Subject: Dual-arm coffee barista robot for our café catalogue

Hello,

We sell equipment to cafés, airport lounges and office lobbies. They keep asking for a barista that makes pour-over coffee in front of guests. We want a dual-arm coffee robot standing in its own counter, with the air of a person at work. It should grind, brew, pour, rinse the ware and throw away the grounds. We expect to sell 100 a year.

It handles one 1 l gooseneck kettle, three 600 ml glass carafes with 76 mm collars, and three glass cone drippers. Each arm carries 3 kg, and its joints turn at up to 180° a second. A hand must come back to a taught place within 0.5 mm. Some customers will fit their own hands, so the tool face must follow ISO 9409-1-50-4-M6.

The counter may take up to 2.8 m by 1.7 m of floor, with its worktop no higher than 1.2 m. Everything on it must stand under a 2.3 m ceiling. Upper floors limit us to 400 kg. Sites give us 230 V single phase, and the station may draw 7,900 W. There is a 10 mm water feed and a 25 mm waste hose.

Water, steam and coffee will get everywhere, and staff wipe down daily. They work from behind; guests stand in front. Anyone who can come within the arms' reach must be able to stop both arms at once. If the power fails, no arm may drop and no full kettle may fall.

This is a premium product. Looks and reliability come before price, but we won't pay for large tooling at these numbers.

We have our own machining, fabrication and assembly shop, and regular suppliers for foundry and forge work, plastics, rubber, sheet, tube and wire, joinery, printing, gears, springs, finishing and electronics.

Regards,
Product manager, café equipment

**Design reasoning**

**Getting two hands to all the ware**

The work sets the layout. Carafes, drippers, kettle, grinder and brewing place all have to lie within reach of at least one arm, and the pouring kettle must come above the dripper. On the brewing stand the dripper's rim is 392 mm above the worktop.

I could stand both arms on the worktop. Their second joints would then be 267 mm up, below that rim, and their feet would be in the wet area. Instead I hang them from a torso that rises through the worktop, with the shoulders 495 mm above it. The kettle is then held ahead of the arm rather than over it, and the figure reads as a person.

Each arm has six joints. From J2 to J3 is 290 mm and from J3 to J5 is 351 mm, so J5 can stand up to 641 mm from J2. The farthest carafe neck is 694 mm ahead of J2 and 376 mm below it. With the hand level, J5 comes about 500 mm away. The grounds cup under the grinder asks much the same, so a 2,500 x 1,460 mm worktop holds everything.

**What a level arm asks of its joints**

The worst case is an arm stretched level with 3 kg in its hand. The load then hangs up to about 0.9 m from J2: 3 x 9.81 x 0.9 = 26 N m before the arm's own weight. With about 13 kg of moving arm, I estimate 68, 60, 40 and 11 N m at J1, J2, J3 and J5.

A planetary gearbox with 5 arc minutes of play would let the hand wander 1.3 mm at 0.9 m, so it loses. I take strain wave reducers with crossed roller bearings, driven by frameless motors. There are three cartridge sizes, four of each in a station. With the flexspline held, the ratio is 101, and 180°/s means 3,030 rpm at the rotor.

| Joints | Motor | Rated / peak | Brake at the output |
|---|---|---|---|
| J1, J2 | 200 W | 50 / 100 N m | 1.3 x 101 = 131 N m |
| J3, J4 | 130 W | 32 / 64 N m | 0.6 x 101 = 61 N m |
| J5, J6 | 60 W | 10 / 32 and 10 / 20 N m | 0.3 x 101 = 30 N m |

At rated torque and full speed J1 gives 50 x 3.14 = 157 W. With about 30% lost in the reducer, that asks 224 W of the 200 W motor, so it is for short moves. J3 and J4 likewise ask 144 W of 130 W. Stretched and loaded J1 passes its rating, though not its peak, and the controller has to limit the time there by the motors' heat. Every joint has a spring-applied brake, since the arm's weight can turn any of them, J1 too because it lies level. An absolute encoder reads each output directly, beyond the reducer's windup.

The links are sand-cast aluminium with 3.6 mm walls. Carbon fibre would be lighter, but it needs a lay-up tool for every shape and bonded metal seats for every cartridge. At 200 of each link a year, a casting gives skin and seats in one piece. The price is arm weight, and it shows in the torques above.

**Holding a kettle without power**

One 0.2 N m gear motor turns a worm between two 40-tooth wheels, and parallel links keep the fingers square. The mouths open from nothing to 85 mm, so the carafe's 76 mm collar passes. At about 45% efficiency the wheels share 0.2 x 40 x 0.45 = 3.6 N m. With the links at 50°, each finger presses with 1.8 / 0.0386 = 47 N.

The kettle's handle stands upright, with each end in a padded pocket, so its weight also rests on the lower finger. The worm's lead angle is 4.1°, which should lock without a brake. Greased bronze leaves little margin, so this needs a test under vibration.

The gripper comes off a tool plate by two M5 screws, and the plate fits the ISO face.

**Torso and counter**

A 100 x 3 mm steel tube carries a milled shoulder block. When one arm swings its 68 N m, the tube tilts by 68,000 x 445 / (210,000 x 1,076,000) = 0.00013 rad, or 0.15 mm at the other hand when it is 1.1 m out, at the grounds cup. A 60 x 3 mm tube would give 0.7 mm, more than the whole allowance. The tube's base disc bolts to two tubes of the counter's welded frame, 360 mm apart and 1,340 mm long. A sideways swing lifts one and presses the other with 68,000 / 360 = 189 N. At 40 mm square, like the rest of the frame, each would move about 0.07 mm even with its ends held fast. That would add 0.4 mm at the hand, and with the column's share pass the allowance. So these two are 100 x 40 x 3 mm, on edge and 13 times as stiff. If their ends can turn they give five times as much as with ends held fast, which still adds only 5 x 0.4 / 13 = 0.15 mm. The torso passes through the worktop with a gap of about 8 mm, which a sponge cord closes.

A 25 mm stone top would weigh 2.5 x 1.46 x 0.025 x 2,700 = 246 kg. I use plywood under 1 mm of laminate, in four quarters dowelled and glued into one slab.

Large torso shells are vacuum-formed ABS, which needs only cheap tools. Shoulder cones, fingers and crank covers are printed in nylon powder. Most round joint parts are turned. Only the gripper covers and rinsing wells are injection-moulded: 400 and 300 a year, in small tools. Trays are milled plate, and the wet tap is stainless steel.

**Water, power and cables**

Boiler, grinder, kettle, carafes, drippers, motors, reducers, brakes, camera, supplies and controllers are bought; the joints' drive boards are our own. Water passes a normally closed valve with a 2 bar regulator, then a filter, then the boiler. A 3 bar relief valve lets off what the water grows by as it heats. Wells, drip pan and kettle seat drain to one trap. A leak sensor on the cabinet's floor shuts the feed.

One 5 mm trunk runs through the hollow joints J1 to J5 of each arm, the smallest with a 6 mm bore. Ahead of every cartridge it has a connector, and loops after J1 and J4 spread their twist. A tube that turns with the output keeps it off the fast rotor shaft.

**Building and servicing it**

The frame is welded first and fitted with boiler, trap and bin drawer. The torso's stand goes in next, because its 650 mm disc can't pass the worktop's 552 mm hole. Then come worktop, lower shell, arm bases, upper shells and cones. Cartridges and grippers are built on the bench, and each arm grows outward from the shoulder, plugged at every joint. For service the cones slide outward, and chest and back come off with the arms in place. The bin pulls 560 mm toward the rear doors.

**Check against the brief**

The model that follows still lacks the fingers' rubber linings, the bands' lip seals, the joints' fixed stops, the gripper's brake and the screen with its two stop buttons, and they hold up its release.

- Payload of 3 kg: met by the joints, within peak torque; the fingers' hold on a smooth 3 kg load is to be tested. On a thin one the fingers are nearly shut and press with only 1.8 / 0.059 = 31 N each, which takes friction of 29 / (2 x 31) = 0.47; wet nylon gives less, so a thin, wet load of 3 kg is missed. The fingers need rubber linings, whose thickness and place have to be worked out together with the fingers' travel. At full stretch J1, J2, J3 and J5 are over their continuous ratings, so only for short times, whose length has to be worked out.
- 180°/s: met at rated torque by one joint at a time, for J1 to J4 in short moves. J1 or J2 then draws 11 A, and each arm is fused at 16 A, so both together are missed. J1 at 68 N m would draw 15 A, and the arm's six open brakes take 1.2 A more, so full speed at full stretch is missed too. Will the buyer accept slower moves? If not, supplies and wiring must grow and the boiler shrink.
- Return within 0.5 mm: to be tested. While the other arm swings its full load sideways, column and frame give 0.15 + 0.15 = 0.3 mm, which leaves 0.2 mm for the arm itself.
- Tool face: met, with four M6 on a 50 mm circle, a 63 mm spigot, a 31.5 mm recess and a 6 mm pin hole.
- Ware: met for opening and reach. The grip on wet glass is to be tested.
- Tasks: each has its place, at the grinder, brewing stand, hot tap, rinsing wells and the chute to the bin. The whole round is still to be tried, above all rinsing a dripper, whose 134 mm rim is wider than the 122 mm well. The model has no filter dispenser, so I have to ask the buyer whether staff may put in the paper.
- Floor space: met, 2,500 x 1,460 mm; the rear hinges stand out by half a millimetre.
- Worktop height: met, 1,070 mm.
- Total height: met at rest. The torso ends at 1,750 mm, but the grinder's hopper lid is the highest point, at 2,022 mm. An arm stretched straight up would reach nearly 2.6 m, so the controller has to keep it lower.
- Mass under 400 kg: to be weighed. I specify 310 kg, and a rougher count of all pieces comes nearer 350 kg. The 5.4 m of screen in 5 mm polycarbonate, if 0.9 m high, will add about 29 kg, so only some 20 kg are left, and the boiler's water, the beans and the grounds must fit in that.
- Power: not shown, and with nothing to spare, 5,600 + 1,300 + 2 x 500 = 7,900 W, or 34 A. Each arm is fused at 16 x 24 = 384 W, and host, valves and relays add about 100 W. At some 90% efficiency the two supplies take (2 x 384 + 100) / 0.9 = 964 W of their 1,000 W at the mains. That rests on guesses, so the draw has to be measured; if it is higher, a smaller boiler is needed.
- Water feed and waste: met, 10 mm and 25 mm.
- Splashes, steam and wiping: missed at the joints, otherwise to be tested. The bands over the joints leave open gaps of 0.5 mm. Each needs a lip seal, and the bands must be shortened to make room for it. Beside the reducer a band is as little as 1.6 mm thick, so the seal's section has to be worked out.
- Power failure: met for the arms, whose brakes hold 131 against 68 N m at J1, 61 against 40 at J3 and 30 against 11 at J5; missed for the kettle. The worm's locking is to be tested, and so that no slip can drop a full kettle, the gripper's motor also needs a spring-applied brake. Only 11 mm lie free behind the motor, so it is still to be checked that one fits.
- Stopping both arms: met close behind the torso, missed in front and at the counter's ends. The two buttons sit low on the torso's sides, and a guest leaning over the front edge can't reach them. Guests stand there, so the counter needs a clear screen along its front and ends, of a height to be worked out, and a stop button at each rear corner. The trays are 1.2 m from the rear edge, so the screen must open for wiping and serving, and opening it must stop both arms.
- Price: not costed. The only large tools are the formers for the torso's shells, and those are cheap.
- Reliability: open. The buyer has to say how many cups a day it makes; then the life of reducers, trunk and worm gear must be worked out, and proved on a running station.

Other trade-offs are mine too. The joints have no hard stops, so the controller alone limits their travel. A fault could swing an arm into the staff, so J1 to J3 need fixed stops, at angles to be worked out. A plain apron would cover the camera and leave the arms to rely on taught places, so its bib has an opening of 108 x 38 mm, 6 mm wider all round than the chest's slot. The live terminal screws on J6's board clear the cast wall by only 1.4 mm, so that wall is lined with self-adhesive polyimide film before the cartridge goes in.

design.py (build123d, millimetres) builds the pieces and their assembly, and ends with product, the parts list, where each made piece names the folder of its shop programs. Part 1 of 5:

FILE: design.py
"""Dual-arm pour-over coffee robot in its counter."""
import math
from functools import cache

from build123d import *


# ---------------------------------------------------------------- axes
TOP, HEIGHT = 1070, 1750  # worktop and cap over the floor
SHOULDER_Z, SHOULDER_X, SWEEP = 1565, 226, 22  # middle of a shoulder ring; J1 is swept forward
BASE_TO_J2, RING_TO_J2 = 267, 117
UPPER_ALONG, UPPER_ACROSS = 284.5, 53.5
FORE_ALONG, FORE_ACROSS = 342.5, 77.5
WRIST_ACROSS, WRIST_ALONG = 76, 97
SHOULDER_CRANK, ELBOW_DROP = 113, 69  # where the barrels behind the two crank plates stand
ARMS = ("kettle", "dripper")
POSE = {"kettle": (-83.2, -24.9, -43.3, 200.5, 112.8, 68.6), "dripper": (19.7, 9.8, -55.2, 217.3, 32.1, -139.4)}
RANGES = ((-360, 360), (-118, 120), (-225, 11), (-360, 360), (-97, 180), (-360, 360))

# ---------------------------------------------------------------- the links' skins
# A row guides one hoop of a skin: its point in the crook, its point on the back, half its width, and how full it is.
MOUTH, PLATE_Z = 36, 74  # along J2 and J3: the barrel's mouth, the crank plate's underside
J1_END, J4_MOUTH, J4_END = -125, 124, -191  # the shoulder's end from J2; the elbow's mouth from J3; the forearm's end from J5
J5_MOUTH, J5_END, J6_MOUTH = 21, -8, 37
LINK_WALL = 3.6
SHOULDER_ROWS = tuple(((0, a, b), (0, c, d), (half, 0, 0), 2) for a, b, c, d, half in (
    (47, J1_END, -47, J1_END, 47), (47, -108, -47, -104, 47), (47, -90, -47, -80, 47), (34, -68, -47, -45, 46), (22, -55, -56, 0, 47),
    (18, -47, -56, 47, 47), (25, -47, -12, 47, 47), (31, -47, 16, 47, 47), (MOUTH, -47, MOUTH, 47, 47)))
UPPER_ROWS = (  # both barrels have a degree of draft
    ((0, -159, PLATE_Z), (0, -67, PLATE_Z), (46, 0, 0), 2),
    ((0, -159.3, 62), (0, -66, 42), (46.6, 0, 0), 2),
    ((0, -159.6, 51), (0, -63.5, -8), (47.3, 0, 0), 2),
    ((0, -160, 39), (0, -66.5, -47), (47.9, 0, 0), 2, (0, 0, -4)),
    ((0, -172, 38), (0, -113, -46), (45, 0, 0), 2),
    ((3, -192, 36), (2, -160, -44), (39, 0, 0), 2),
    ((9, -215, 36), (7, -205, -46), (37, 3, 0), 2),
    ((20, -240, 26), (22, -247, -56), (34, 16, 0), 2, (0, 0, 9)),
    ((22, -251, 20), (53, -285, -68), (32, 29, 0), 2, (0, 0, 16)),
    ((23.6, -254.6, 20), (82, -313, -68), (30.9, 30.9, 0), 2, (0, 0, 16)),
    ((23.6, -254.6, 26), (84.6, -315.6, -16), (30.5, 30.5, 0), 2),
    ((23.7, -254.7, 31), (83.9, -314.9, 12), (30.1, 30.1, 0), 2),
    ((23.8, -254.8, MOUTH), (83.2, -314.2, MOUTH), (29.7, 29.7, 0), 2))
ELBOW_ROWS = tuple(((FORE_ACROSS, a, b), (FORE_ACROSS, c, d), (42, 0, 0), 2) for a, b, c, d in (
    (111, PLATE_Z, 27, PLATE_Z), (111, 62, 27, 43), (111, 50, 27, 0), (111, 41, 27, -45), (116, 42, 70, -45), (120, 42, 100, -42), (J4_MOUTH, 42, J4_MOUTH, -42)))
FOREARM_ROWS = tuple(((0, a, b), (0, c, d), (half, 0, 0), full) for a, b, c, d, half, full in (
    (-42, J4_END, 42, J4_END, 42, 2), (-42, -174, 42, -176, 42, 2), (-42, -154, 42, -162, 42, 2), (-41, -131, 42, -148, 41, 2), (-12, -125, 44, -138, 39, 2.3),
    (26, -112, 54, -125, 36, 2.7), (56, -85, 74, -101, 35, 2.8), (69, -60, 89, -68, 35, 2.8), (70, -46, 92, -20, 36, 2.5), (67, -38, 92, 18, 38, 2.2),
    (59, -38, 87, 39, 38, 2), (47, -38, 58, 38, 38, 2), (34, -38, 38, 38, 38, 2), (J5_MOUTH, -38, J5_MOUTH, 38, 38, 2)))
WRIST_ROWS = (
    ((38, 0, J5_END), (-38, 0, J5_END), (0, 38, 0), 2),
    ((38, 0, -7), (-38, 0, 7), (0, 38, 0), 2),
    ((38, 0, -5), (-38, 0, 26), (0, 38, 0), 2, (0, 0, -2)),
    ((41, -1, -4), (-35, 0, 45), (4, 38, 0), 2, (0, 1, -4)),
    ((41, -3, -8), (8, 0, 45), (8, 38, 0), 2, (2, 0, -3)),
    ((49, -13, -28), (48, 0, 40), (-11, 37, 0), 2, (1, 4, 0)),
    ((76, -14, -38), (76, -6, 38), (-38, 36, 0), 2, (0, 6, 0)),
    ((76, 4, -38), (76, 4, 38), (-38, 29, 0), 2),
    ((76, 22, -38), (76, 22, 38), (-38, 13, 0), 2),
    ((76, J6_MOUTH, -38), (76, J6_MOUTH, 38), (-38, 0, 0), 2))


def blend(items, shares):
    return sum((item * share for item, share in zip(items[1:], shares[1:])), items[0] * shares[0]) / sum(shares)


def padded(line):
    return [line[0] * 2 - line[1], *line, line[-1] * 2 - line[-2]]


def spans(line):
    """The Bezier spans of the cubic B-spline that a line of points guides."""
    return [[blend(padded(line)[k:k + 4], shares) for shares in ((1, 4, 1, 0), (0, 2, 1, 0), (0, 1, 2, 0), (0, 1, 4, 1))] for k in range(len(line) - 1)]


def guides(rows, wall):
    """The four guide lines of a skin (crook, flank, back, flank), moved in by its wall."""
    hoops = []
    for crook, back, half, _, *sag in rows:
        middle = (Vector(crook) + Vector(back)) / 2 + Vector(*sag)
        hoops.append((Vector(crook), middle + Vector(half), Vector(back), middle - Vector(half)))
    lines, out = [padded(line) for line in zip(*hoops)], []
    for i, line in enumerate(lines):
        normals = [((line[k + 1] - line[k]).normalized() + (line[k] - line[k - 1]).normalized()).cross(lines[i - 3][k] - lines[i - 1][k]).normalized() for k in range(1, len(rows) + 1)]
        inward = wall * math.copysign(1, normals[0].dot(lines[i - 2][1] - line[1]))
        near = [normals[0], *normals, normals[-1]]
        out.append([line[k + 1] + n * inward / blend(near[k:k + 3], (1, 4, 1)).dot(n) for k, n in enumerate(normals)])
        for k in (0, -1):
            out[i][k] = hoops[k][i] + (hoops[k][i - 2] - hoops[k][i]).normalized() * wall
    return out


@cache
def skin(rows, wall=0):
    """A link's body (with wall: the room in it): conic hoops that flow along the guide lines as a cubic B-spline does."""
    lines = guides(rows, wall)
    middles = [(a + b) / 2 for a, b in zip(lines[0], lines[2])]
    weights = [(s := 2 * 0.5 ** (1 / row[3]) - 1) / (1 - s) for row in rows]
    faces, ends = [], ([], [])
    for first, second in zip(lines, lines[1:] + lines[:1]):
        corner = [(a + b - m) * w for a, b, m, w in zip(first, second, middles, weights)]
        nets = [([[a, c / w, b] for a, c, b, w in zip(*span)], [[1, w, 1] for w in span[3]]) for span in zip(spans(first), spans(corner), spans(second), spans(weights))]
        faces += [Face.make_bezier_surface(*net) for net in nets]
        for k in (0, -1):
            ends[k].append(Edge.make_bezier(*nets[k][0][k], weights=nets[k][1][k]))
    solid = Solid(Shell(faces + [Face(Wire(end)) for end in ends]))
    return solid if solid.volume > 0 else solid.fix()


def dome(span, radius, low, high, edge):
    """A crank's cover: a slot from the joint along x, whose top rises from low to high, with a round edge."""
    with BuildPart() as part:
        with BuildSketch():
            with Locations((span / 2, 0)):
                SlotCenterToCenter(span, 2 * radius)
        extrude(amount=2 * high)
        split(bisect_by=Plane((0, 0, low), z_dir=(low - high, 0, span)), keep=Keep.BOTTOM)
        fillet(part.faces().sort_by(Axis.Z)[-1].edges(), edge)
    return part.part


def arm_frames(arm):
    """The frames of an arm's base and its six links; each joint turns about its frame's z."""
    side = 1 if arm == "dripper" else -1
    out = [Pos(side * SHOULDER_X, 0, SHOULDER_Z) * Rot(0, 0, -SWEEP if side > 0 else 180 + SWEEP) * Location(Plane((0, 0, 0), x_dir=(0, -side, 0), z_dir=(1, 0, 0))) * Pos(0, 0, RING_TO_J2 - BASE_TO_J2)]
    steps = (Pos(0, 0, BASE_TO_J2), Rot(-90, 0, 0), Pos(UPPER_ACROSS, -UPPER_ALONG, 0), Pos(FORE_ACROSS, FORE_ALONG, 0) * Rot(-90, 0, 0), Rot(90, 0, 0), Pos(WRIST_ACROSS, WRIST_ALONG, 0) * Rot(-90, 0, 0))
    for step, angle in zip(steps, POSE[arm]):
        out.append(out[-1] * step * Rot(0, 0, angle))
    return out


# ---------------------------------------------------------------- features that many pieces share
PITCH = {2: 0.4, 2.5: 0.45, 3: 0.5, 4: 0.7, 5: 0.8, 6: 1, 8: 1.25, 10: 1.5}
CLEARANCE = {2: 2.4, 2.5: 2.9, 3: 3.4, 4: 4.5, 5: 5.5, 6: 6.6, 8: 9, 10: 11}
PILOT_PAST = 3  # pitches that a blind hole is drilled past its thread
FIT, LEAD_IN, EASE = 0.04, 0.5, 0.3  # play of a pilot, off the shaft; chamfer at its mouth, and at a small hole's
TIGHT = 0.01  # a hole for a pressed m6 pin is reamed so much under size
SUNK = 0.1  # a countersunk head under its face
OVER = Rot(180, 0, 0)


def half_section(points):
    """A sketch to revolve about z, from (radius, z) corners."""
    return Face(Wire.make_polygon([(r, 0, z) for r, z in points]))


def chamfered(corners):
    """(diameter, z) corners as (radius, z) points; a third number breaks that corner."""
    points, out = [Vector(c[0] / 2, c[1]) for c in corners], []
    for k, (corner, p) in enumerate(zip(corners, points)):
        beside = (points[k - 1], points[(k + 1) % len(points)])
        out += [p + (q - p).normalized() * corner[2] for q in beside] if corner[2:] else [p]
    return [(round(p.X, 4), round(p.Y, 4)) for p in out]


def tube_section(bore, outer, z0, z1):
    return half_section([(bore / 2, z0), (outer / 2, z0), (outer / 2, z1), (bore / 2, z1)])


def ring(circle, count, z=0, start=0):
    return [Rot(0, 0, start + 360 * k / count) * Pos(circle / 2, 0, z) for k in range(count)]


def spokes(circle, count, z=0, start=0):
    return [place * Rot(0, 90, 0) for place in ring(circle, count, z, start)]


def under(places):
    return [place * OVER for place in places]


def on(frame, places):
    return [frame * place for place in places]


def drill(places, d, depth, above=0):
    with Locations(*[place * Pos(0, 0, above) for place in places]):
        Cylinder(d / 2, depth + above, align=(Align.CENTER, Align.CENTER, Align.MAX), mode=Mode.SUBTRACT)


def tap(*groups):
    """Tapped holes: each group is (places, thread, depth), with "through" after it unless they are blind."""
    for places, m, depth, *through in groups:
        drill(places, m, depth)
        if not through:
            drill(places, m - PITCH[m], depth + PILOT_PAST * PITCH[m])


def eased(places, d, depth):
    """A through hole with a lead-in at both ends."""
    hole = Solid.revolve(half_section([(0, 1), (d / 2 + EASE + 1, 1), (d / 2, -EASE), (d / 2, EASE - depth), (d / 2 + EASE, -depth), (0, -depth)]), 360, Axis.Z)
    add([place * hole for place in places], mode=Mode.SUBTRACT)


def sink_d(m):
    return 2.24 * m + 2 * SUNK  # ISO 10642


def countersink(places, m, depth):
    r = sink_d(m) / 2
    add([place * Solid.revolve(half_section([(0, 1.5), (r + 1.5, 1.5), (CLEARANCE[m] / 2, CLEARANCE[m] / 2 - r), (CLEARANCE[m] / 2, -depth), (0, -depth)]), 360, Axis.Z) for place in places], mode=Mode.SUBTRACT)


# ---------------------------------------------------------------- standard parts
CAP_HEADS = {2: (3.8, 1.5), 2.5: (4.5, 2), 3: (5.5, 2.5), 4: (7, 3), 5: (8.5, 4), 6: (10, 5), 8: (13, 6)}  # ISO 4762: head, key
SUNK_KEYS = {3: 2, 4: 2.5, 5: 3, 6: 4}


def make_cap_screw(m, length):
    head, key = CAP_HEADS[m]
    with BuildPart() as part:
        revolve(half_section(chamfered([(0, -length), (m, -length), (m, 0), (head, 0), (head, m, m / 10), (0, m)])), Axis.Z)
        with BuildSketch(Plane.XY.offset(m)):
            RegularPolygon(key / 2, 6, major_radius=False)
        extrude(amount=-m / 2, mode=Mode.SUBTRACT)
    return part.part


def make_sunk_screw(m, length, head=2.24):
    with BuildPart() as part:
        revolve(half_section(chamfered([(0, -length), (m, -length), (m, (1 - head) * m / 2), (head * m, 0), (0, 0)])), Axis.Z)
        with BuildSketch():
            RegularPolygon(SUNK_KEYS[m] / 2, 6, major_radius=False)
        extrude(amount=-0.4 * m, mode=Mode.SUBTRACT)
    return part.part


def make_dome_screw(m, length, height, crown=1.8, key=2.5):
    """A button head or pan head."""
    with BuildPart() as part:
        revolve(half_section(chamfered([(0, -length), (m, -length), (m, 0), (1.9 * m, 0), (1.9 * m, height), (0, height)])), Axis.Z)
        fillet(part.edges().filter_by(GeomType.CIRCLE).sort_by(Axis.Z)[-1], crown)
        with BuildSketch(Plane.XY.offset(height)):
            RegularPolygon(key / 2, 6, major_radius=False)
        extrude(amount=0.2 - crown, mode=Mode.SUBTRACT)
    return part.part


def make_set_screw(m, length):
    with BuildPart() as part:
        revolve(half_section(chamfered([(0, -length), (m, -length, 0.12 * m), (m, 0), (0, 0)])), Axis.Z)
        with BuildSketch():
            RegularPolygon(m / 4, 6, major_radius=False)
        extrude(amount=-m / 2, mode=Mode.SUBTRACT)
    return part.part


def make_nut(m, flats, height):
    with BuildPart() as part:
        with BuildSketch():
            RegularPolygon(flats / 2, 6, major_radius=False)
            Circle(m / 2, mode=Mode.SUBTRACT)
        extrude(amount=height)
    return part.part


def make_spacer(m, length):
    """Hexagon spacer with a stud at its foot and a thread in its top."""
    with BuildPart() as part:
        with BuildSketch():
            RegularPolygon(m, 6, major_radius=False, rotation=30)
        extrude(amount=length)
        Cylinder(m / 2, 1.6 * m, align=(Align.CENTER, Align.CENTER, Align.MAX))
        drill([Pos(0, 0, length)], m, 2.4 * m)
    return part.part


def make_sleeve(bore, outer, length):
    """A pin, a bush, or one ring of a ball bearing."""
    with BuildPart() as part:
        revolve(tube_section(bore, outer, 0, length), Axis.Z)
    return part.part


def make_o_ring(bore, cord):
    with BuildPart() as part:
        Torus((bore + cord) / 2, cord / 2)
    return part.part


# ---------------------------------------------------------------- joint cartridges
# A cartridge's z = 0 is the mouth of the link that it sits in, and +z points to its output.
FLANGE_T, SKIRT = 3, 3
CORD, FLAT, BOARD_T, BOARD_HOLE = 1.5, 0.8, 1.6, 12
MOTOR_RING, OUTPUT_RING, OUTPUT_TRACK = (32, 37), 29, 22.5  # both encoder rings have fine poles, whose field dies out before the other's sensor
POST_START, BRAKE_START, BRAKE_LEAD_AT, BRAKE_LEAD_R = 60, 30, 270, 20.3
CABLE_TUBE_WALL, TUBE_FLAT, TUBE_SEAL_W, BUSH_DEEP, SPRING_GAP = 1, 0.2, 3, 3, 1.5
LIP_Z, SNAP_RING, SNAP_LAND = FLANGE_T + 1.5, (2, 1.2), 2.5  # the fixed bearing lies between the adapter's lip and a snap ring of this section
GROOVE_PLAY, CIRCLIP_IN, ENCODER_SCREW = 0.1, 3, (2, 6)
TRUNK_D, CORE_D, BUS_D, PHASE_D, PHASE_HOLE, TOOL_PLUG_AT = 5, 2, 1, 2.3, 3, (-7.3, 21.9)
KEY_D, KEY_L, KEYWAY_L = 4, 12, 13  # the round keys of J1 and J4 lie half in the hub's rim and half in the link
BAND_GAP = 0.5


class Joint:
    """The sizes of one of the three cartridges: a hollow hat-type strain-wave unit, a frameless motor and a spring brake."""

    def __init__(self, **sizes):
        vars(self).update(sizes)
        self.outer_circle, self.hub = self.reducer - 6, self.spline + 8
        self.ring_top, self.spline_top = FLANGE_T + self.ring_h, FLANGE_T + self.length
        self.journal, self.bearing_d, self.bearing_w = self.bearing[1:]
        self.bearing_seat = self.bearing_d + 0.01  # H6: the outer rings slide, and only the inner rings are pressed
        self.tube, self.steady_d, self.steady_w = self.steady[1:]  # the cable tube, and its bearing in the shaft's tail
        self.shaft_bore, self.tube_bore, self.bush_seat = self.steady_d - 1.5, self.tube - 2 * CABLE_TUBE_WALL, self.tube - CABLE_TUBE_WALL
        self.stub, self.adapter, self.can = self.journal - 1, self.stator + 3, self.stator + 5
        self.front = LIP_Z - self.bearing_w  # inner face of the front bearing
        self.stator_top = self.front - SNAP_LAND - 1
        self.stator_z = self.stator_top - self.stack
        self.rear = self.stator_z - 1  # inner face of the rear bearing
        self.spring_z = self.rear - self.bearing_w - SPRING_GAP
        self.back = self.spring_z - 1.5
        self.brake_z = self.back - self.brake_h
        self.ring_z = self.brake_z - 0.5  # the motor's encoder ring stops here, on the brake's hub
        self.tail = self.ring_z - 4  # end of the rotor shaft
        self.track_z = self.tail - 5.1
        self.board_z = self.track_z - 1.4
        self.lead_r = self.brake / 2 + 2
        self.rim_z = (self.spline_top + self.hub_top) / 2 if self.size == 20 else self.spline_top + 4  # radial screws


LARGE = Joint(size=20, barrel=94, reducer=90, ring_h=21, spline=70, inner_circle=62, length=29, hub_top=41, rim_screws=8, pilot=76, stator=68, stack=23, rotor=40, seat=30,
              bearing=(6805, 25, 37, 7), steady=("6701", 12, 18, 4), circlip=(22.9, 1.2), waves=4, strip=0.4, spring_free=2.4, bush=15, brake=56, brake_h=14, brake_circle=50, board=74, post_circle=65, outer_bolts=12, inner_bolts=16)
MEDIUM = Joint(size=17, barrel=84, reducer=80, ring_h=21, spline=60, inner_circle=54, length=26.5, hub_top=41, rim_screws=4, pilot=68, stator=60, stack=18, rotor=35, seat=25,
               bearing=(6804, 20, 32, 7), steady=("6700", 10, 15, 4), circlip=(18, 1.2), waves=4, strip=0.4, spring_free=2.1, bush=13, brake=48, brake_h=14, brake_circle=42, board=66, post_circle=57, outer_bolts=12, inner_bolts=16)
SMALL = Joint(size=14, barrel=76, reducer=70, ring_h=16, spline=50, inner_circle=44, length=23.5, hub_top=38, rim_screws=0, pilot=58, stator=50, stack=18, rotor=30, seat=22,
              bearing=(6803, 17, 26, 5), steady=("MR128", 8, 12, 3.5), circlip=(15.2, 1), waves=3, strip=0.45, spring_free=2.1, bush=11, brake=39, brake_h=11, brake_circle=34, board=56, post_circle=48, outer_bolts=8, inner_bolts=8)
SIZES, CARTRIDGES = (LARGE, MEDIUM, SMALL), (LARGE, LARGE, MEDIUM, MEDIUM, SMALL, SMALL)
BRAKE_FOOT, SPLINE_THREAD, DOWEL_IN, DOWEL_DEEP = 6, 9, 7, 6


def housing_profile(j):
    return chamfered([(j.adapter, FLANGE_T, 0.3), (j.reducer, FLANGE_T, 0.3), (j.reducer, 0), (j.pilot - FIT, 0), (j.pilot - FIT, -10, LEAD_IN), (j.can, -10), (j.can, j.back, LEAD_IN),
                      (j.bearing_d - 4, j.back), (j.bearing_d - 4, j.spring_z), (j.bearing_seat, j.spring_z), (j.bearing_seat, j.rear, 0.3), (j.stator - 2, j.rear),
                      (j.stator - 2, j.stator_z), (j.stator + 0.06, j.stator_z), (j.stator + 0.06, 0, 0.3), (j.adapter, 0)])


def housing_taps(j):
    return [(under(ring(j.post_circle, 3, j.back, POST_START) + ring(j.brake_circle, 3, j.back, BRAKE_START)), 2.5, 5)]


def phase_holes(j, z):
    """One for each of the motor's leads."""
    return [Pos(j.lead_r, y, z) for y in (-4.8, 0, 4.8)]


def make_motor_housing(j):
    with BuildPart() as part:
        revolve(half_section(housing_profile(j)), Axis.Z)
        drill(ring(j.outer_circle, j.outer_bolts, FLANGE_T), CLEARANCE[3], FLANGE_T)
        eased(phase_holes(j, j.rear), PHASE_HOLE, j.rear - j.back)
        tap(*housing_taps(j))
    return part.part


def adapter_profile(j):
    """The rebate at the rim squeezes the O-ring by a fifth; the spigot centres the reducer."""
    rebate, d, top, low = FLANGE_T - 0.8 * CORD, j.adapter - FIT, LIP_Z + 1.5, j.front - SNAP_LAND
    return chamfered([(j.bearing_d - 3, top), (j.bearing_d + 8 - FIT, top, 0.3), (j.bearing_d + 8 - FIT, FLANGE_T), (j.adapter - 4, FLANGE_T), (j.adapter - 4, rebate), (d, rebate), (d, 0, 0.3),
                      (j.bearing_d + 6, 0), (j.bearing_d + 6, low, 0.3), (j.bearing_seat, low, 0.3), (j.bearing_seat, LIP_Z), (j.bearing_d - 3, LIP_Z)])


def adapter_groove(j):
    """For the snap ring: the bore's diameter, the groove's, and its two flanks."""
    return j.bearing_d, j.bearing_d + 1, j.front - SNAP_RING[1] - GROOVE_PLAY, j.front


def make_adapter_plate(j):
    """Holds the rotor's fixed bearing, which takes the wave generator's thrust both ways."""
    with BuildPart() as part:
        revolve(half_section(adapter_profile(j)), Axis.Z)
        revolve(tube_section(*adapter_groove(j)), Axis.Z, mode=Mode.SUBTRACT)
    return part.part


def make_snap_ring(j):
    (width, thick), outer = SNAP_RING, adapter_groove(j)[1]
    with BuildPart() as part:
        revolve(tube_section(outer - 2 * width, outer, j.front - thick, j.front), Axis.Z, 335)
    return part.part


def make_wave_spring(j):
    """Lies behind the rear bearing's sliding outer ring, and preloads both rotor bearings."""
    heights = [SPRING_GAP / 2 * (1 + math.cos(k * math.pi / 4)) - j.strip / 2 for k in range(8 * j.waves)]
    rims = [Edge.make_spline([Vector(d / 2, 0, z).rotate(Axis.Z, 360 * k / len(heights)) for k, z in enumerate(heights)], periodic=True) for d in (j.bearing_d - 4, j.bearing_d - 0.4)]
    with BuildPart() as part:
        add(Solid.extrude(Face.make_surface_from_curves(*rims), (0, 0, j.strip)))
    return part.part


def wave_z(j):
    """Where the wave generator's hub begins and ends."""
    return LIP_Z, j.spline_top - 1.5


def shaft_profile(j, stock=0):
    """Journals k5, with stock for grinding if asked. The nose holds the cable tube's seal, the tail its bearing."""
    d, stub, seat, (hub, nose) = j.journal + 0.01 + stock, j.stub - 0.02, j.steady_d - TIGHT, wave_z(j)
    return chamfered([(seat, nose, EASE), (stub, nose, LEAD_IN), (stub, hub - EASE), (d, hub - EASE, 0.2), (d, j.front), (j.journal + 3, j.front), (j.journal + 3, j.stator_top), (j.seat + 3, j.stator_top),
                      (j.seat + 3, j.stator_top - 2), (j.seat - 0.05, j.stator_top - 2), (j.seat - 0.05, j.rear + 1, LEAD_IN), (j.journal + 3, j.rear + 1), (j.journal + 3, j.rear), (d, j.rear), (d, j.back, 0.2),
                      (stub, j.back), (stub, j.tail, LEAD_IN), (seat, j.tail, EASE), (seat, j.tail + j.steady_w), (j.shaft_bore, j.tail + j.steady_w), (j.shaft_bore, nose - TUBE_SEAL_W), (seat, nose - TUBE_SEAL_W)])


def shaft_flats(j):
    """Flats drive the wave generator, the brake's disc and the encoder ring."""
    return (wave_z(j)[0] + 3, wave_z(j)[1]), (j.tail, j.back - 1)


def shaft_groove(j):
    """For the circlip, to DIN 471: the shaft's diameter, the groove's, and its two flanks."""
    (root, thick), low = j.circlip, wave_z(j)[1] - CIRCLIP_IN
    return j.stub, root, low, low + thick + GROOVE_PLAY


def make_circlip(j):
    """Keeps the wave generator, and under it the fixed bearing's inner ring, against the shaft's shoulder."""
    root, thick = j.circlip
    with BuildPart() as part:
        with BuildSketch(Plane.XY.offset(shaft_groove(j)[2])):
            Circle(root / 2 + 2.4)
            with Locations((-root / 2 - 2, 2.6), (-root / 2 - 2, -2.6)):
                Circle(2)
                Circle(0.9, mode=Mode.SUBTRACT)
            Circle(root / 2, mode=Mode.SUBTRACT)
            Rectangle(root, 1.6, align=(Align.MAX, Align.CENTER), mode=Mode.SUBTRACT)
        extrude(amount=thick)
    return part.part


def make_rotor_shaft(j):
    with BuildPart() as part:
        revolve(half_section(shaft_profile(j)), Axis.Z)
        revolve(tube_section(*shaft_groove(j)), Axis.Z, mode=Mode.SUBTRACT)
        for z0, z1 in shaft_flats(j):
            with Locations((j.stub / 2 - FLAT, 0, z0)):
                Box(2, j.stub, z1 - z0, align=(Align.MIN, Align.CENTER, Align.MIN), mode=Mode.SUBTRACT)
    return part.part


def key_flat(j, z0, z1):
    """The flat in a bore that sits on the rotor shaft."""
    with Locations((j.stub / 2 - FLAT + 0.01, 0, z0)):
        Box(FLAT, 2 * math.sqrt(j.stub * FLAT), z1 - z0, align=(Align.MIN, Align.CENTER, Align.MIN))


def hub_profile(j):
    low = j.spline_top - SKIRT
    return chamfered([(j.bush_seat, j.hub_top, LEAD_IN), (j.hub - FIT, j.hub_top, LEAD_IN), (j.hub - FIT, low, 0.3), (j.spline + FIT, low, LEAD_IN), (j.spline + FIT, j.spline_top),
                      (j.tube, j.spline_top, LEAD_IN), (j.tube, j.hub_top - BUSH_DEEP), (j.bush_seat, j.hub_top - BUSH_DEEP)])


def hub_taps(j):
    return [(spokes(j.hub, j.rim_screws, j.rim_z, 180 / j.inner_bolts), 4, 10.5)] if j.rim_screws else []


def dowel_place(j, z):
    return ring(j.inner_circle - 2 * DOWEL_IN, 1, z, 90)


def key_places(j, z):
    return ring(j.hub, 2, z, 540 / j.inner_bolts)


def make_output_hub(j):
    """The lid of the reducer's grease room, on a film of flange sealant; its dowel hole is blind."""
    with BuildPart() as part:
        revolve(half_section(hub_profile(j)), Axis.Z)
        drill(ring(j.inner_circle, j.inner_bolts, j.hub_top), CLEARANCE[3], j.hub_top - j.spline_top)
        drill(dowel_place(j, j.hub_top), 3 - TIGHT, DOWEL_DEEP)
        tap(*hub_taps(j))
        if j.rim_screws:
            drill(key_places(j, j.hub_top), KEY_D, KEYWAY_L)
    return part.part


def tube_span(j):
    return j.track_z + 0.6, j.hub_top - BUSH_DEEP


def tube_flat(j):
    """For the encoder ring's screw: its distance from the axis, and where it ends."""
    return j.tube / 2 - TUBE_FLAT, j.tail - 0.5


def make_cable_tube(j):
    """Turns with the output: keeps the cable off the rotor shaft and carries the output's encoder ring. It is ground for its seal and its bearing."""
    with BuildPart() as part:
        revolve(tube_section(j.tube_bore, j.tube - FIT, *tube_span(j)), Axis.Z)
        with Locations((tube_flat(j)[0], 0, tube_flat(j)[1])):
            Box(2, j.tube, 10, align=(Align.MIN, Align.CENTER, Align.MAX), mode=Mode.SUBTRACT)
    return part.part


def tube_seal_profile(j):
    """Its lip runs on the cable tube, and keeps the reducer's grease from the brake and the encoders."""
    top = wave_z(j)[1]
    low = top - TUBE_SEAL_W
    return chamfered([(j.tube + 1, low), (j.steady_d + 0.1, low, EASE), (j.steady_d + 0.1, top), (j.steady_d - 1.4, top), (j.steady_d - 1.4, low + 1), (j.tube + 2, low + 1), (j.tube + 0.6, top - 0.2), (j.tube - 0.4, top - 0.6)])


def cable_bush_profile(j):
    """A flanged polymer bush lines the hub's mouth, where the trunk twists and bends away."""
    bore, d, low, high = j.tube_bore, j.bush_seat + FIT, j.hub_top - BUSH_DEEP, j.hub_top + 1
    return chamfered([(bore, low), (d, low, 0.3), (d, j.hub_top), (j.bush, j.hub_top), (j.bush, high), (bore, high, LEAD_IN)])


def make_stator(j):
    with BuildPart() as part:
        revolve(tube_section(j.rotor + 1, j.stator, j.stator_z, j.stator_z + j.stack), Axis.Z)
        with Locations(*ring(j.rotor + 1, 12, j.stator_z + j.stack / 2, 15)):
            Box(8, 1.6, j.stack, mode=Mode.SUBTRACT)  # slot openings
    return part.part


def make_magnet_ring(j):
    with BuildPart() as part:
        revolve(tube_section(j.seat, j.rotor, j.stator_z + 2, j.stator_top - 2), Axis.Z)
    return part.part


def make_flexspline(j):
    """The reducer's fixed part: the hat-shaped flexspline with the crossed roller bearing's outer ring."""
    cup, race = j.spline - 16, j.spline + 2
    with BuildPart() as part:
        revolve(half_section(chamfered([(j.bearing_d + 8, FLANGE_T), (j.reducer, FLANGE_T), (j.reducer, j.ring_top), (race, j.ring_top), (race, 16), (race + 6, 13), (race, 10), (race, FLANGE_T + 2.5),
                                        (cup + 2, FLANGE_T + 2.5), (cup + 2, j.spline_top - 1), (cup + 0.4, j.spline_top - 1), (cup + 0.4, FLANGE_T + 2.5), (j.bearing_d + 8, FLANGE_T + 2.5)])), Axis.Z)
        drill(ring(j.outer_circle, j.outer_bolts, j.ring_top), CLEARANCE[3], j.ring_h)
    return part.part


def spline_taps(j):
    return [(ring(j.inner_circle, j.inner_bolts, j.spline_top), 3, SPLINE_THREAD + 0.5)]


def make_circular_spline(j):
    """The reducer's output: the rigid ring with the crossed roller bearing's inner ring."""
    bore, race = j.spline - 13.8, j.spline + 1.9
    with BuildPart() as part:
        revolve(half_section(chamfered([(bore, 7), (race, 7), (race, 10), (race + 6, 13), (race, 16), (race, j.ring_top), (j.spline, j.ring_top), (j.spline, j.spline_top, LEAD_IN), (bore, j.spline_top)])), Axis.Z)
        tap(*spline_taps(j))
    return part.part


def make_wave_generator(j):
    """Slides on the shaft's flat, down to the fixed bearing's inner ring; the circlip lies in its recess."""
    z0, z1 = wave_z(j)
    with BuildPart() as part:
        revolve(half_section(chamfered([(j.stub, z0, 0.2), (j.stub + 6, z0, 1.3), (j.stub + 6, z1 - 7), (j.spline - 15.8, z1 - 7), (j.spline - 15.8, z1), (j.stub, z1)])), Axis.Z)
        key_flat(j, z0 + 3.5, z1)
        drill([Pos(0, 0, z1)], j.stub + 10, CIRCLIP_IN)
    return part.part


def make_brake(j):
    """Coil, springs and armature, round the room for the disc."""
    room, bore = j.brake_circle - 5.5, j.stub + 6
    with BuildPart() as part:
        revolve(tube_section(bore, j.brake, j.brake_z, j.back), Axis.Z)
        revolve(tube_section(0, room, j.back - 4.2, j.back - 2), Axis.Z, mode=Mode.SUBTRACT)
        screws = under(ring(j.brake_circle, 3, j.brake_z, BRAKE_START))
        drill(screws, CLEARANCE[2.5], j.brake_h)
        drill(screws, 4.8, j.brake_h - BRAKE_FOOT)
    return part.part


def make_brake_disc(j):
    """Its hub slides on the shaft's flat, between a shoulder and the encoder ring."""
    with BuildPart() as part:
        revolve(tube_section(j.stub, j.stub + 5, j.ring_z, j.back), Axis.Z)
        revolve(tube_section(j.stub, j.brake_circle - 6.5, j.back - 4.1, j.back - 2.1), Axis.Z)
        key_flat(j, j.ring_z, j.back - 1.5)
    return part.part


def encoder_taps(j):
    """Of the motor's ring and of the output's; each runs in to the flat that its set screw bears on."""
    return [(spokes(d, 1, z), ENCODER_SCREW[0], d / 2 - flat) for d, z, flat in ((MOTOR_RING[1], (j.ring_z + j.tail) / 2, j.stub / 2 - FLAT), (OUTPUT_RING, j.tail - 2.4, tube_flat(j)[0]))]


def encoder_screw(n):
    return lambda j: [place * Pos(0, 0, ENCODER_SCREW[1] - encoder_taps(j)[n][2]) for place in encoder_taps(j)[n][0]]


def make_motor_encoder_ring(j):
    """A hole in its skirt lets the key reach the screw of the output's ring."""
    (inner, outer), ((own, m, depth), (other, *_)) = MOTOR_RING, encoder_taps(j)
    with BuildPart() as part:
        revolve(half_section(chamfered([(j.stub, j.ring_z), (outer, j.ring_z), (outer, j.track_z), (inner, j.track_z), (inner, j.tail), (j.stub, j.tail)])), Axis.Z)
        key_flat(j, j.tail, j.ring_z)
        drill(own, m, depth + 1, above=1)
        drill(other, CLEARANCE[m], 0, above=5)
    return part.part


def make_output_encoder_ring(j):
    """Its lip stops on the cable tube's end."""
    places, m, depth = encoder_taps(j)[1]
    with BuildPart() as part:
        revolve(tube_section(j.tube_bore + 0.6, OUTPUT_RING, j.track_z, j.tail - 0.5), Axis.Z)
        drill([Pos(0, 0, j.tail)], j.tube - 0.02, j.tail - tube_span(j)[0])
        drill(places, m, depth + 1, above=1)
    return part.part


def phase_pads(j):
    return [(hole.position.X + 0.8, hole.position.Y) for hole in phase_holes(j, 0)]


def make_drive_board(j):
    """Its underside faces the encoder rings."""
    with BuildPart() as part:
        revolve(tube_section(BOARD_HOLE, j.board, 0, BOARD_T), Axis.Z)
        drill(ring(j.post_circle, 3, BOARD_T, POST_START), 2.7, BOARD_T)
        drill([Pos(*pad, BOARD_T) for pad in phase_pads(j)], 1.6, BOARD_T)
    return part.part


def board_screws(j, rise=0):
    return under(ring(j.post_circle, 3, j.board_z - BOARD_T - rise, POST_START))


# The trunk runs from board to board. On a board's back, the arriving and the leaving core of each pole share one screw terminal, and each bus pair has its own socket.
# The terminals' screws are live, and have button heads to stand clear of the wrist's cast wall.
TERMINALS, TERMINAL_D, TERMINAL_H = [Pos(-22, way * 8.6) for way in (1, -1)], 7, 5
RING_LUG_W, RING_LUG_L, RING_LUG_T, CRIMP_D, LUG_FAN = 5, 10, 0.8, 3.2, 10  # narrow enough to pass the smallest cable tube beside the other core
BUS_SOCKETS, BUS_PLUG_H = [(-11, way * 4.4) for way in (-1, 1)], 6.3
CARRIER_FOOT, SADDLE_X, SADDLE_L, TRUNK_Z, TIE_W, TIE_T, TIE_BAR = 1.5, -17, 5, 7.3, 2.5, 1, 2
TIES = [Pos(SADDLE_X, 0, TRUNK_Z) * Rot(0, 90, 0), Pos(0, 0, CARRIER_FOOT + TIE_W / 2)]  # z runs along the trunk, and x points to the bar that it is tied to


def board_back(j):
    return Pos(0, 0, j.board_z - BOARD_T) * OVER


def make_board_terminal():
    with BuildPart() as part:
        revolve(tube_section(3, TERMINAL_D, 0, TERMINAL_H), Axis.Z)
    return part.part


LUG_MOUTH = (RING_LUG_L, 0, CRIMP_D / 2)


def make_ring_lug():
    with BuildPart() as part:
        with BuildSketch():
            Circle(RING_LUG_W / 2)
            Rectangle(RING_LUG_L, CRIMP_D - 0.2, align=(Align.MIN, Align.CENTER))
            Circle(1.6, mode=Mode.SUBTRACT)
        extrude(amount=RING_LUG_T)
        with BuildSketch(Plane(LUG_MOUTH, x_dir=(0, 1, 0), z_dir=(1, 0, 0))):
            RectangleRounded(CRIMP_D, CRIMP_D, 1.4)  # crimped barrel
        extrude(amount=-5)
    return part.part


def lug_places(leaving):
    """Back to back: the arriving lugs lie barrel down."""
    return [place * Pos(0, 0, TERMINAL_H + RING_LUG_T) * (Rot(0, 0, -way * LUG_FAN) if leaving else Rot(0, 0, way * LUG_FAN) * OVER) for place, way in zip(TERMINALS, (1, -1))]


def tie_outline(grow=0):
    """Round the trunk and the carrier's bar."""
    r, end = TRUNK_D / 2 + grow, TRUNK_D / 2 + TIE_BAR + grow
    return Face(Wire([Edge.make_three_point_arc((0, r), (-r, 0), (0, -r)), *Wire.make_polygon([(0, -r), (end, -r), (end, r), (0, r)], close=False).edges()]))


def make_cable_tie():
    with BuildPart() as part:
        extrude(tie_outline(TIE_T) - tie_outline(), TIE_W / 2, both=True)
        with Locations((0.5, TRUNK_D / 2 + TIE_T)):
            Box(4, 2.4, TIE_W, align=(Align.CENTER, Align.MIN, Align.CENTER))
    return part.part


def make_cable_carrier(j):
    """Stands on the drive board, and takes the trunk's twist and pull: the arriving length is tied to its saddle, the leaving one to the tongue on the collar that lines the board's hole."""
    post, bed = -j.post_circle / 2, TRUNK_Z - TRUNK_D / 2
    with BuildPart() as part:
        with BuildSketch():
            Circle(BOARD_HOLE / 2 + 0.6)
            Rectangle(-post, 4, align=(Align.MAX, Align.CENTER))
            with Locations(((post + SADDLE_X) / 2, 0)):
                SlotCenterToCenter(SADDLE_X - post, 6.4)
        extrude(amount=CARRIER_FOOT)
        revolve(tube_section(0, BOARD_HOLE - 0.3, -BOARD_T - 0.5, 0), Axis.Z)
        drill([Pos(0, 0, CARRIER_FOOT)], BOARD_HOLE - 2.3, 10)
        with Locations((TRUNK_D / 2, 0, -BOARD_T)):
            Box(TIE_BAR, TRUNK_D, BOARD_T + CARRIER_FOOT + TIE_W + 1.5, align=(Align.MIN, Align.CENTER, Align.MIN))
            Box(TIE_BAR + 0.6, TRUNK_D, BOARD_T + CARRIER_FOOT, align=(Align.MIN, Align.CENTER, Align.MIN))
        with Locations((TRUNK_D / 2, 0, CARRIER_FOOT + TIE_W + 0.3)):
            Box(TIE_BAR + TIE_T, TRUNK_D, 1.2, align=(Align.MIN, Align.CENTER, Align.MIN))  # keeps the tie on the tongue
        with Locations((SADDLE_X, 0)):
            Box(SADDLE_L, TRUNK_D, bed, align=(Align.CENTER, Align.CENTER, Align.MIN))
        with Locations((SADDLE_X, 0, CARRIER_FOOT)):
            Box(TIE_W + 0.3, 2 * TRUNK_D, bed - TIE_BAR - CARRIER_FOOT, align=(Align.CENTER, Align.CENTER, Align.MIN), mode=Mode.SUBTRACT)
        drill([Pos(post, 0, CARRIER_FOOT)], CLEARANCE[2.5], CARRIER_FOOT)
    return part.part


COUPLER = (11, 15, 6)  # a half of the trunk's in-line connector


def make_trunk_coupler(plug):
    """Two power and two signal contacts, keyed by two bevelled corners. The halves meet at x = 0; neither has to pass through a joint."""
    length, width, height = COUPLER
    with BuildPart() as part:
        Box(length, width, height, align=(Align.MIN if plug else Align.MAX, Align.CENTER, Align.CENTER))
        with BuildSketch(Plane.YZ) as nose:
            Rectangle(width - 2, height - 2)
            chamfer(nose.vertices().group_by(Axis.X)[-1], 1.2)
        extrude(amount=-5, mode=Mode.ADD if plug else Mode.SUBTRACT)
    return part.part


def band_profile(j):
    """A wide band rides on the output hub and covers the reducer."""
    top, lip = j.hub_top - SKIRT - 0.1, max(j.ring_top + 3.5, j.spline_top - SKIRT)
    return chamfered([(j.hub + 0.04, top, 0.3), (j.barrel, top, 0.3), (j.barrel, BAND_GAP, 0.3), (j.reducer + 0.8, BAND_GAP, 0.3), (j.reducer + 0.8, lip), (j.hub + 0.04, lip, LEAD_IN)])


def band_taps(j):
    return [(spokes(j.barrel, 3, j.hub_top - SKIRT - 5.5, 0), 4, (j.barrel - j.hub) / 2 + 0.2, "through")]


def make_joint_band(j):
    with BuildPart() as part:
        revolve(half_section(band_profile(j)), Axis.Z)
        tap(*band_taps(j))
    return part.part


NECK_D, NECK_H = 78, 12  # the forearm's turned neck under the J4 band
NECK_Z = J4_END + FORE_ALONG - J4_MOUTH  # where it begins, on the cartridge


def forearm_band_profile(j=MEDIUM):
    top = NECK_Z + NECK_H
    return chamfered([(NECK_D + 0.06, top, LEAD_IN), (j.barrel, top, 0.3), (j.barrel, BAND_GAP, 0.3), (j.reducer + 0.8, BAND_GAP, 0.3), (j.reducer + 0.8, NECK_Z), (NECK_D + 0.06, NECK_Z)])


def rim_screws(j, d):
    return spokes(d, j.rim_screws, j.rim_z, 180 / j.inner_bolts)


DRAW = 0.15


def rim_sinks(j, d):
    """They lie a little beyond the hub's threads, so that the screws' heads draw the link down on the hub's face."""
    return on(Pos(0, 0, DRAW), rim_screws(j, d - 2 * DRAW))


RIM_ACCESS = 9.5


def make_forearm_band():
    with BuildPart() as part:
        revolve(half_section(forearm_band_profile()), Axis.Z)
        drill(rim_screws(MEDIUM, MEDIUM.barrel), RIM_ACCESS, 5)
    return part.part


def wrist_band_profile(j=SMALL):
    top = J5_MOUTH + J5_END - BAND_GAP
    return chamfered([(j.reducer + 0.1, top, 0.3), (j.barrel, top, 0.3), (j.barrel, 0, 0.3), (j.reducer + 0.1, 0, LEAD_IN)])


def make_wrist_band():
    with BuildPart() as part:
        revolve(half_section(wrist_band_profile()), Axis.Z)
    return part.part


RING_SEAT, RING_W, RING_T, RING_ARC = 92, 10, 2, 179.6


def make_shoulder_ring_half():
    with BuildPart() as part:
        revolve(tube_section(RING_SEAT + 0.4, RING_SEAT + 0.4 + 2 * RING_T, -RING_W, 0), Axis.Z, RING_ARC)
    return part.part


# ---------------------------------------------------------------- links
COLLAR = 12  # depth of the thick rim inside a mouth
SOCKET = 13  # depth of the shoulder's seat for the J1 hub
BASE_H = BASE_TO_J2 + J1_END + SOCKET - LARGE.hub_top
BASE_D, BASE_CIRCLE, BASE_T = 126, 110, 10
# Where each cartridge sits, in the frame of the link that carries it.
SEATS = (Pos(0, 0, BASE_H), Rot(-90, 0, 0) * Pos(0, 0, MOUTH) * Rot(0, 0, -90), Pos(UPPER_ACROSS, -UPPER_ALONG, MOUTH) * Rot(0, 0, -45), Pos(FORE_ACROSS, J4_MOUTH, 0) * Rot(-90, 0, 0) * Rot(0, 0, 90),
         Rot(90, 0, 0) * Pos(0, 0, -J5_MOUTH) * Rot(0, 0, 90), Pos(WRIST_ACROSS, J6_MOUTH, 0) * Rot(-90, 0, 0) * Rot(0, 0, 45))
# The other end of each casting, with z pointing out of it.
ROOTS = (None, Pos(0, 0, J1_END) * OVER, Pos(0, -SHOULDER_CRANK, PLATE_Z) * Rot(0, 0, -90), Pos(FORE_ACROSS, ELBOW_DROP, PLATE_Z) * Rot(0, 0, math.degrees(math.atan2(ELBOW_DROP, FORE_ACROSS))),
         Pos(0, 0, J4_END) * OVER, Pos(0, 0, J5_END) * OVER)
ROWS = (None, SHOULDER_ROWS, UPPER_ROWS, ELBOW_ROWS, FOREARM_ROWS, WRIST_ROWS)
OUTPUT_Z = (None, BASE_H - BASE_TO_J2, MOUTH, MOUTH, J4_MOUTH - FORE_ALONG, -J5_MOUTH, J6_MOUTH - WRIST_ALONG)  # each cartridge's z = 0 in the frame that it turns
WEB_Z, WEB_T, WEB_HOLE, CAP_D, CAP_SEAT = SMALL.hub_top - J5_MOUTH, 5, 22, 53, 27  # the wrist's screw web and the cap over it
WRIST_WAY = Rot(0, 0, -180 / SMALL.inner_bolts)  # the trunk leaves for J6 between two of the web's screws


class Crank:
    """The flat offset at the start of the upper arm or the elbow link: a deep-rimmed plate under a domed cover."""

    def __init__(self, **sizes):
        vars(self).update(sizes)
        self.edge_r, self.circle, self.throat = self.radius - COVER_WALL - 0.5, 2 * self.radius - 17, 2 * self.radius - 27
        self.trough = self.joint.inner_circle / 2 - 6.5


COVER_WALL, PLATE_T, PLATE_BEVEL, PLATE_HOLE, REBATE = 2, 19, 9, 28, (1.5, 2.5)
PLATE_FLOOR = 7  # the trough's floor, level with all screws' seats
CRANKS = {2: Crank(joint=LARGE, span=SHOULDER_CRANK, radius=46, low=25, high=32, edge=15), 3: Crank(joint=MEDIUM, span=math.hypot(FORE_ACROSS, ELBOW_DROP), radius=42, low=24, high=29, edge=15)}


def mouth_taps(k):
    return [(on(SEATS[k], ring(CARTRIDGES[k].outer_circle, CARTRIDGES[k].outer_bolts)), 3, 7.5)]


def link_taps(k):
    return mouth_taps(k) + ([(on(ROOTS[k], ring(CRANKS[k].circle, 6, 0, 30)), 4, 10.5)] if k in CRANKS else [])


def root_steps(k):
    """The machined bores in a casting's root, as (diameter, depth)."""
    web = WEB_Z - J5_END
    return {1: [(LARGE.hub, SOCKET), (LARGE.hub - 6, SOCKET + 4)], 2: [(CRANKS[2].throat, COLLAR)], 3: [(CRANKS[3].throat, COLLAR)],
            4: [(MEDIUM.hub, MEDIUM.hub_top - NECK_Z), (MEDIUM.hub - 6, MEDIUM.hub_top - NECK_Z + 4)],
            5: [(SMALL.reducer + 1, SMALL.ring_top + 4 - J5_MOUTH - J5_END), (SMALL.hub, web), (WEB_HOLE, web + WEB_T)]}[k]


def collar(place, barrel, steps, stock):
    """The thick rim inside a casting's opening; it runs out into the wall at 45 degrees."""
    corners = [(barrel - 3, 1), (steps[0][0] - 2 * stock, 1)]
    for (d, depth), (following, _) in zip(steps, steps[1:]):
        corners += [(d - 2 * stock, stock - depth), (following - 2 * stock, stock - depth)]
    d, z = steps[-1]
    slope = d > WEB_HOLE
    corners += [(d - 2 * stock, stock * slope - z), (barrel - 3, -z - slope * (barrel - 3 - d) / 2)]
    return place * Solid.revolve(half_section(chamfered(corners)), 360, Axis.Z)

ROOT_BARRELS = (None, LARGE.barrel, 2 * CRANKS[2].radius, MEDIUM.barrel, MEDIUM.barrel, SMALL.barrel)


def room(k, stock=0):
    """The hollow of a casting, less the stock that its bores are machined from."""
    j = CARTRIDGES[k]
    hollow = skin(ROWS[k], LINK_WALL) - collar(SEATS[k], j.barrel, [(j.pilot, COLLAR)], stock) - collar(ROOTS[k], ROOT_BARRELS[k], root_steps(k), 0 if k in CRANKS else stock)
    if ROWS[k] is WRIST_ROWS:  # a rib ties the wrist's two rims together
        rib = Solid.extrude(Face(Wire.make_polygon([(22, -8, -40), (22, 40, -40), (22, 40, 44), (22, 10, 44), (22, 10, 21), (22, -8, 12)])), (40, 0, 0))
        hollow -= rib - SEATS[k] * OVER * Pos(0, 0, -5) * Solid.make_cylinder(j.pilot / 2 + 0.5, 60)
    return max(hollow.solids(), key=lambda solid: solid.volume)


def lead_in(place, d):
    with Locations(place):
        Cone(d / 2 - 1, d / 2 + LEAD_IN, LEAD_IN + 1, align=(Align.CENTER, Align.CENTER, Align.MAX), mode=Mode.SUBTRACT)


def casting(k):
    """A link's hollow body, with the seat for the next joint's cartridge."""
    add(skin(ROWS[k]))
    add(room(k), mode=Mode.SUBTRACT)
    lead_in(SEATS[k], CARTRIDGES[k].pilot)
    tap(*link_taps(k))


def base_profile(j=LARGE):
    return chamfered([(j.pilot, BASE_H, LEAD_IN), (j.barrel, BASE_H, LEAD_IN), (j.barrel, BASE_T, 2), (BASE_D, BASE_T, LEAD_IN), (BASE_D, 0, LEAD_IN), (j.pilot + 7.85, 0), (j.pilot + 7.85, -SKIRT, LEAD_IN), (j.pilot, -SKIRT, LEAD_IN)])


CONE_SCREW_Z, CONE_SCREW_STEP = 98, 40  # two screws at the back hold the shoulder cone


def cone_screws(d):
    """The kettle arm takes the first two places, the dripper arm the last two."""
    return [spokes(d, 1, CONE_SCREW_Z, 180 + k * CONE_SCREW_STEP)[0] for k in (-1, 0, 1)]


def cone_taps(j=LARGE):
    return cone_screws(j.barrel), 4, (j.barrel - j.pilot) / 2 + 0.2, "through"


def make_arm_base():
    with BuildPart() as part:
        revolve(half_section(base_profile()), Axis.Z)
        drill(ring(BASE_CIRCLE, 5, BASE_T), CLEARANCE[5], BASE_T)
        tap(*mouth_taps(0), cone_taps())
    return part.part


def keyways(k):
    j, depth = CARTRIDGES[k - 1], root_steps(k)[0][1]
    return under(key_places(j, OUTPUT_Z[k] + j.hub_top - depth)), KEY_D, depth


def make_shoulder_link():
    with BuildPart() as part:
        casting(1)
        lead_in(ROOTS[1], LARGE.hub)
        revolve(tube_section(RING_SEAT, 100, J1_END, J1_END + SOCKET), Axis.Z, mode=Mode.SUBTRACT)
        countersink(on(Pos(0, 0, OUTPUT_Z[1]), rim_sinks(LARGE, RING_SEAT)), 4, 8)
        drill(*keyways(1))
    return part.part


def crank_dowels(k):
    return ring(CRANKS[k].circle, 2, 0, 60)


def make_upper_arm():
    with BuildPart() as part:
        casting(2)
        drill(on(ROOTS[2], crank_dowels(2)), 3 - TIGHT, 7)
    return part.part


def make_elbow_link():
    with BuildPart() as part:
        casting(3)
        drill(on(ROOTS[3], crank_dowels(3)), 3 - TIGHT, 7)
    return part.part


def make_forearm():
    with BuildPart() as part:
        casting(4)
        lead_in(ROOTS[4], MEDIUM.hub)
        revolve(tube_section(NECK_D, 100, J4_END, J4_END + NECK_H), Axis.Z, mode=Mode.SUBTRACT)
        countersink(on(Pos(0, 0, OUTPUT_Z[4]), rim_sinks(MEDIUM, NECK_D)), 4, 6)
        drill(*keyways(4))
    return part.part


def make_wrist_link():
    with BuildPart() as part:
        casting(5)
        for d, depth in root_steps(5)[:2]:
            drill([ROOTS[5]], d, depth)
        r = SMALL.barrel / 2  # the mouth's rim is broken
        revolve(SEATS[5] * half_section([(r - 2 * EASE, EASE), (r + EASE, EASE), (r + EASE, -2 * EASE)]), SEATS[5].z_axis, mode=Mode.SUBTRACT)
        drill([Pos(0, 0, 50)], CAP_D, 50 - WEB_Z - WEB_T)  # the way in for the screws
        drill(ring(SMALL.inner_circle, SMALL.inner_bolts, WEB_Z + WEB_T), CLEARANCE[3], WEB_T)
        drill(dowel_place(SMALL, WEB_Z + WEB_T), 3.1, WEB_T)
    return part.part


def make_wrist_cap():
    """Flush with the wrist's skin; four legs stand on the web between the screws."""
    with BuildPart() as part:
        add(skin(WRIST_ROWS))
        revolve(tube_section(0, CAP_D - 0.3, CAP_SEAT, 50), Axis.Z, mode=Mode.INTERSECT)
        revolve(half_section([(0, CAP_SEAT), (CAP_D / 2 - 2.2, CAP_SEAT), (CAP_D / 2 - 2.2, 31), (15, 37.5), (0, 40)]), Axis.Z, mode=Mode.SUBTRACT)
        with Locations(WRIST_WAY * Pos(CAP_D / 2, 0, CAP_SEAT)):
            Box(24, COUPLER[1] + 3, 20, mode=Mode.SUBTRACT)  # the trunk's connector lies here
        with Locations(*on(WRIST_WAY, ring(CAP_D - 2.8, 4, WEB_Z + WEB_T, 45))):
            Box(1.6, 6, CAP_SEAT + 1 - WEB_Z - WEB_T, align=(Align.CENTER, Align.CENTER, Align.MIN))
    return part.part


def slot(span, radius):
    """A slot from the origin along x."""
    with BuildSketch(mode=Mode.PRIVATE) as sketch:
        with Locations((span / 2, 0)):
            SlotCenterToCenter(span, 2 * radius)
    return sketch.sketch


def make_crank_plate(k):
    c, j, far = CRANKS[k], CRANKS[k].joint, Pos(CRANKS[k].span, 0, PLATE_T)
    with BuildPart() as part:
        extrude(slot(c.span, c.edge_r), PLATE_T)
        chamfer(part.faces().sort_by(Axis.Z)[-1].edges(), PLATE_BEVEL)
        extrude(Pos(0, 0, PLATE_FLOOR) * slot(c.span, c.trough), PLATE_T, mode=Mode.SUBTRACT)
        extrude(slot(c.span, c.edge_r + 1) - slot(c.span, c.edge_r - REBATE[0]), REBATE[1], mode=Mode.SUBTRACT)  # the cover's catches hook under here
        drill([OVER], j.hub, SKIRT)
        lead_in(OVER, j.hub)
        drill([Pos(0, 0, PLATE_T), far], PLATE_HOLE, PLATE_T)
        drill(ring(j.inner_circle, j.inner_bolts, PLATE_T), CLEARANCE[3], PLATE_T)
        drill(ring(j.inner_circle, j.inner_bolts, PLATE_T), 6, PLATE_T - PLATE_FLOOR)
        drill(on(far, ring(c.circle, 6, 0, 30)), CLEARANCE[4], PLATE_T)
        drill(on(far, ring(c.circle, 6, 0, 30)), 8, PLATE_T - PLATE_FLOOR)
        drill(on(far, crank_dowels(k)) + dowel_place(j, PLATE_T), 3.1, PLATE_T)
    return part.part


def make_crank_blend(k):
    """The fillet where the barrel flows into its crank."""
    c, edge, high = CRANKS[k], 0.8, 10
    r = c.radius + 0.5
    with BuildPart() as part:
        revolve(Rot(0, 0, 105) * (Plane.XZ * rounded([(r, 0, 0), (r + high, 0, 0), (r + high, -edge, 0), (r + edge, -edge, high - 1), (r + edge, -high, 0), (r, -high, 0)])), Axis.Z, 150)
        Box(2 * c.span, 2 * c.radius, 2 * high, mode=Mode.INTERSECT)
    return part.part


def make_crank_cover(k):
    c = CRANKS[k]
    wall, land, barb, edge = c.radius - COVER_WALL + 0.5, c.edge_r + 0.15, c.edge_r - 0.8, REBATE[1]
    with BuildPart() as part:
        add(dome(c.span, c.radius, c.low, c.high, c.edge))
        add(dome(c.span, c.radius - COVER_WALL, c.low - COVER_WALL, c.high - COVER_WALL, c.edge - COVER_WALL), mode=Mode.SUBTRACT)
        with BuildSketch(Plane.YZ.offset(c.span / 2)):
            Polygon((wall, 0), (wall, 8), (land, 7), (land, edge + 0.05), (barb, edge - 0.5), (barb, edge - 0.8), (wall - 0.5, 0), align=None)  # a centring land, and a catch with a ramp each way
            mirror(about=Plane.YZ)
        extrude(amount=15, both=True)
    return part.part


# The tool face is ISO 9409-1-50-4-M6.
TOOL_Z, TOOL_PILOT, TOOL_RECESS, TOOL_CIRCLE = WRIST_ALONG - J6_MOUTH, 63, 31.5, 50
TOOL_TURN = Rot(0, 0, 180 / SMALL.inner_bolts)  # the tool face's holes lie between the hub's screws
SOCKET_Z, TOOL_BOARD_Z, TOOL_BOARD_D = 45, 49, 31
FLANGE_DOWEL_HOLE = (3.1, 5)  # deeper than the hub's dowel stands out
SOCKET_PITCH, SOCKET_THREAD, SOCKET_WAY, SOCKET_SPOT = 1, 7, 7, (14, 1)  # the sockets mount by M8 x 1; the tap drill runs through, and passes the plug on their leads


def flange_profile(j=SMALL):
    low = j.hub_top - SKIRT
    return chamfered([(TOOL_RECESS, TOOL_Z, LEAD_IN), (TOOL_PILOT - FIT, TOOL_Z, LEAD_IN), (TOOL_PILOT - FIT, TOOL_Z - SKIRT), (j.barrel, TOOL_Z - SKIRT, LEAD_IN), (j.barrel, low, LEAD_IN), (j.hub, low, LEAD_IN), (j.hub, j.hub_top),
                      (24, j.hub_top), (24, TOOL_BOARD_Z), (TOOL_RECESS, TOOL_BOARD_Z)])


def flange_taps():
    return on(TOOL_TURN, ring(TOOL_CIRCLE, 4, TOOL_Z, 45)), 6, 11


def flange_socket():
    return TOOL_TURN * spokes(SMALL.barrel - 2 * SOCKET_SPOT[1], 1, SOCKET_Z, 270)[0]


def socket_hole(place, depth):
    drill([place], 8, SOCKET_THREAD)
    drill([place], SOCKET_WAY, depth)


def make_tool_flange(j=SMALL):
    with BuildPart() as part:
        revolve(half_section(flange_profile()), Axis.Z)
        drill(ring(j.inner_circle, j.inner_bolts, TOOL_Z), CLEARANCE[3], TOOL_Z - j.hub_top)
        drill(ring(j.inner_circle, j.inner_bolts, TOOL_Z), 6, TOOL_Z - j.hub_top - WEB_T)
        drill(on(TOOL_TURN, ring(TOOL_CIRCLE, 1, TOOL_Z, 90)), 6, 7)
        drill(under(dowel_place(j, j.hub_top)), *FLANGE_DOWEL_HOLE)
        tap(flange_taps())
        drill([flange_socket() * Pos(0, 0, SOCKET_SPOT[1])], *SOCKET_SPOT)
        socket_hole(flange_socket(), 27)
    return part.part


def make_tool_board():
    with BuildPart() as part:
        revolve(tube_section(0, TOOL_BOARD_D, 0, BOARD_T), Axis.Z)
    return part.part


# ---------------------------------------------------------------- gripper
# z runs out from the tool face, the fingers close along y. Flat pieces are drawn lying: their x is the gripper's y, their y its z.
COUPLING_T, CHEEK_T, LINK_T, WHEEL_W, PIN = 10, 5, 6, 12, 5
COUPLING_D, TOOL_PLATE_T, COUPLING_CIRCLE, COUPLING_PILOT = 80, 5, 71, 36
CHEEK_GAP = WHEEL_W + 2 * LINK_T + 0.4
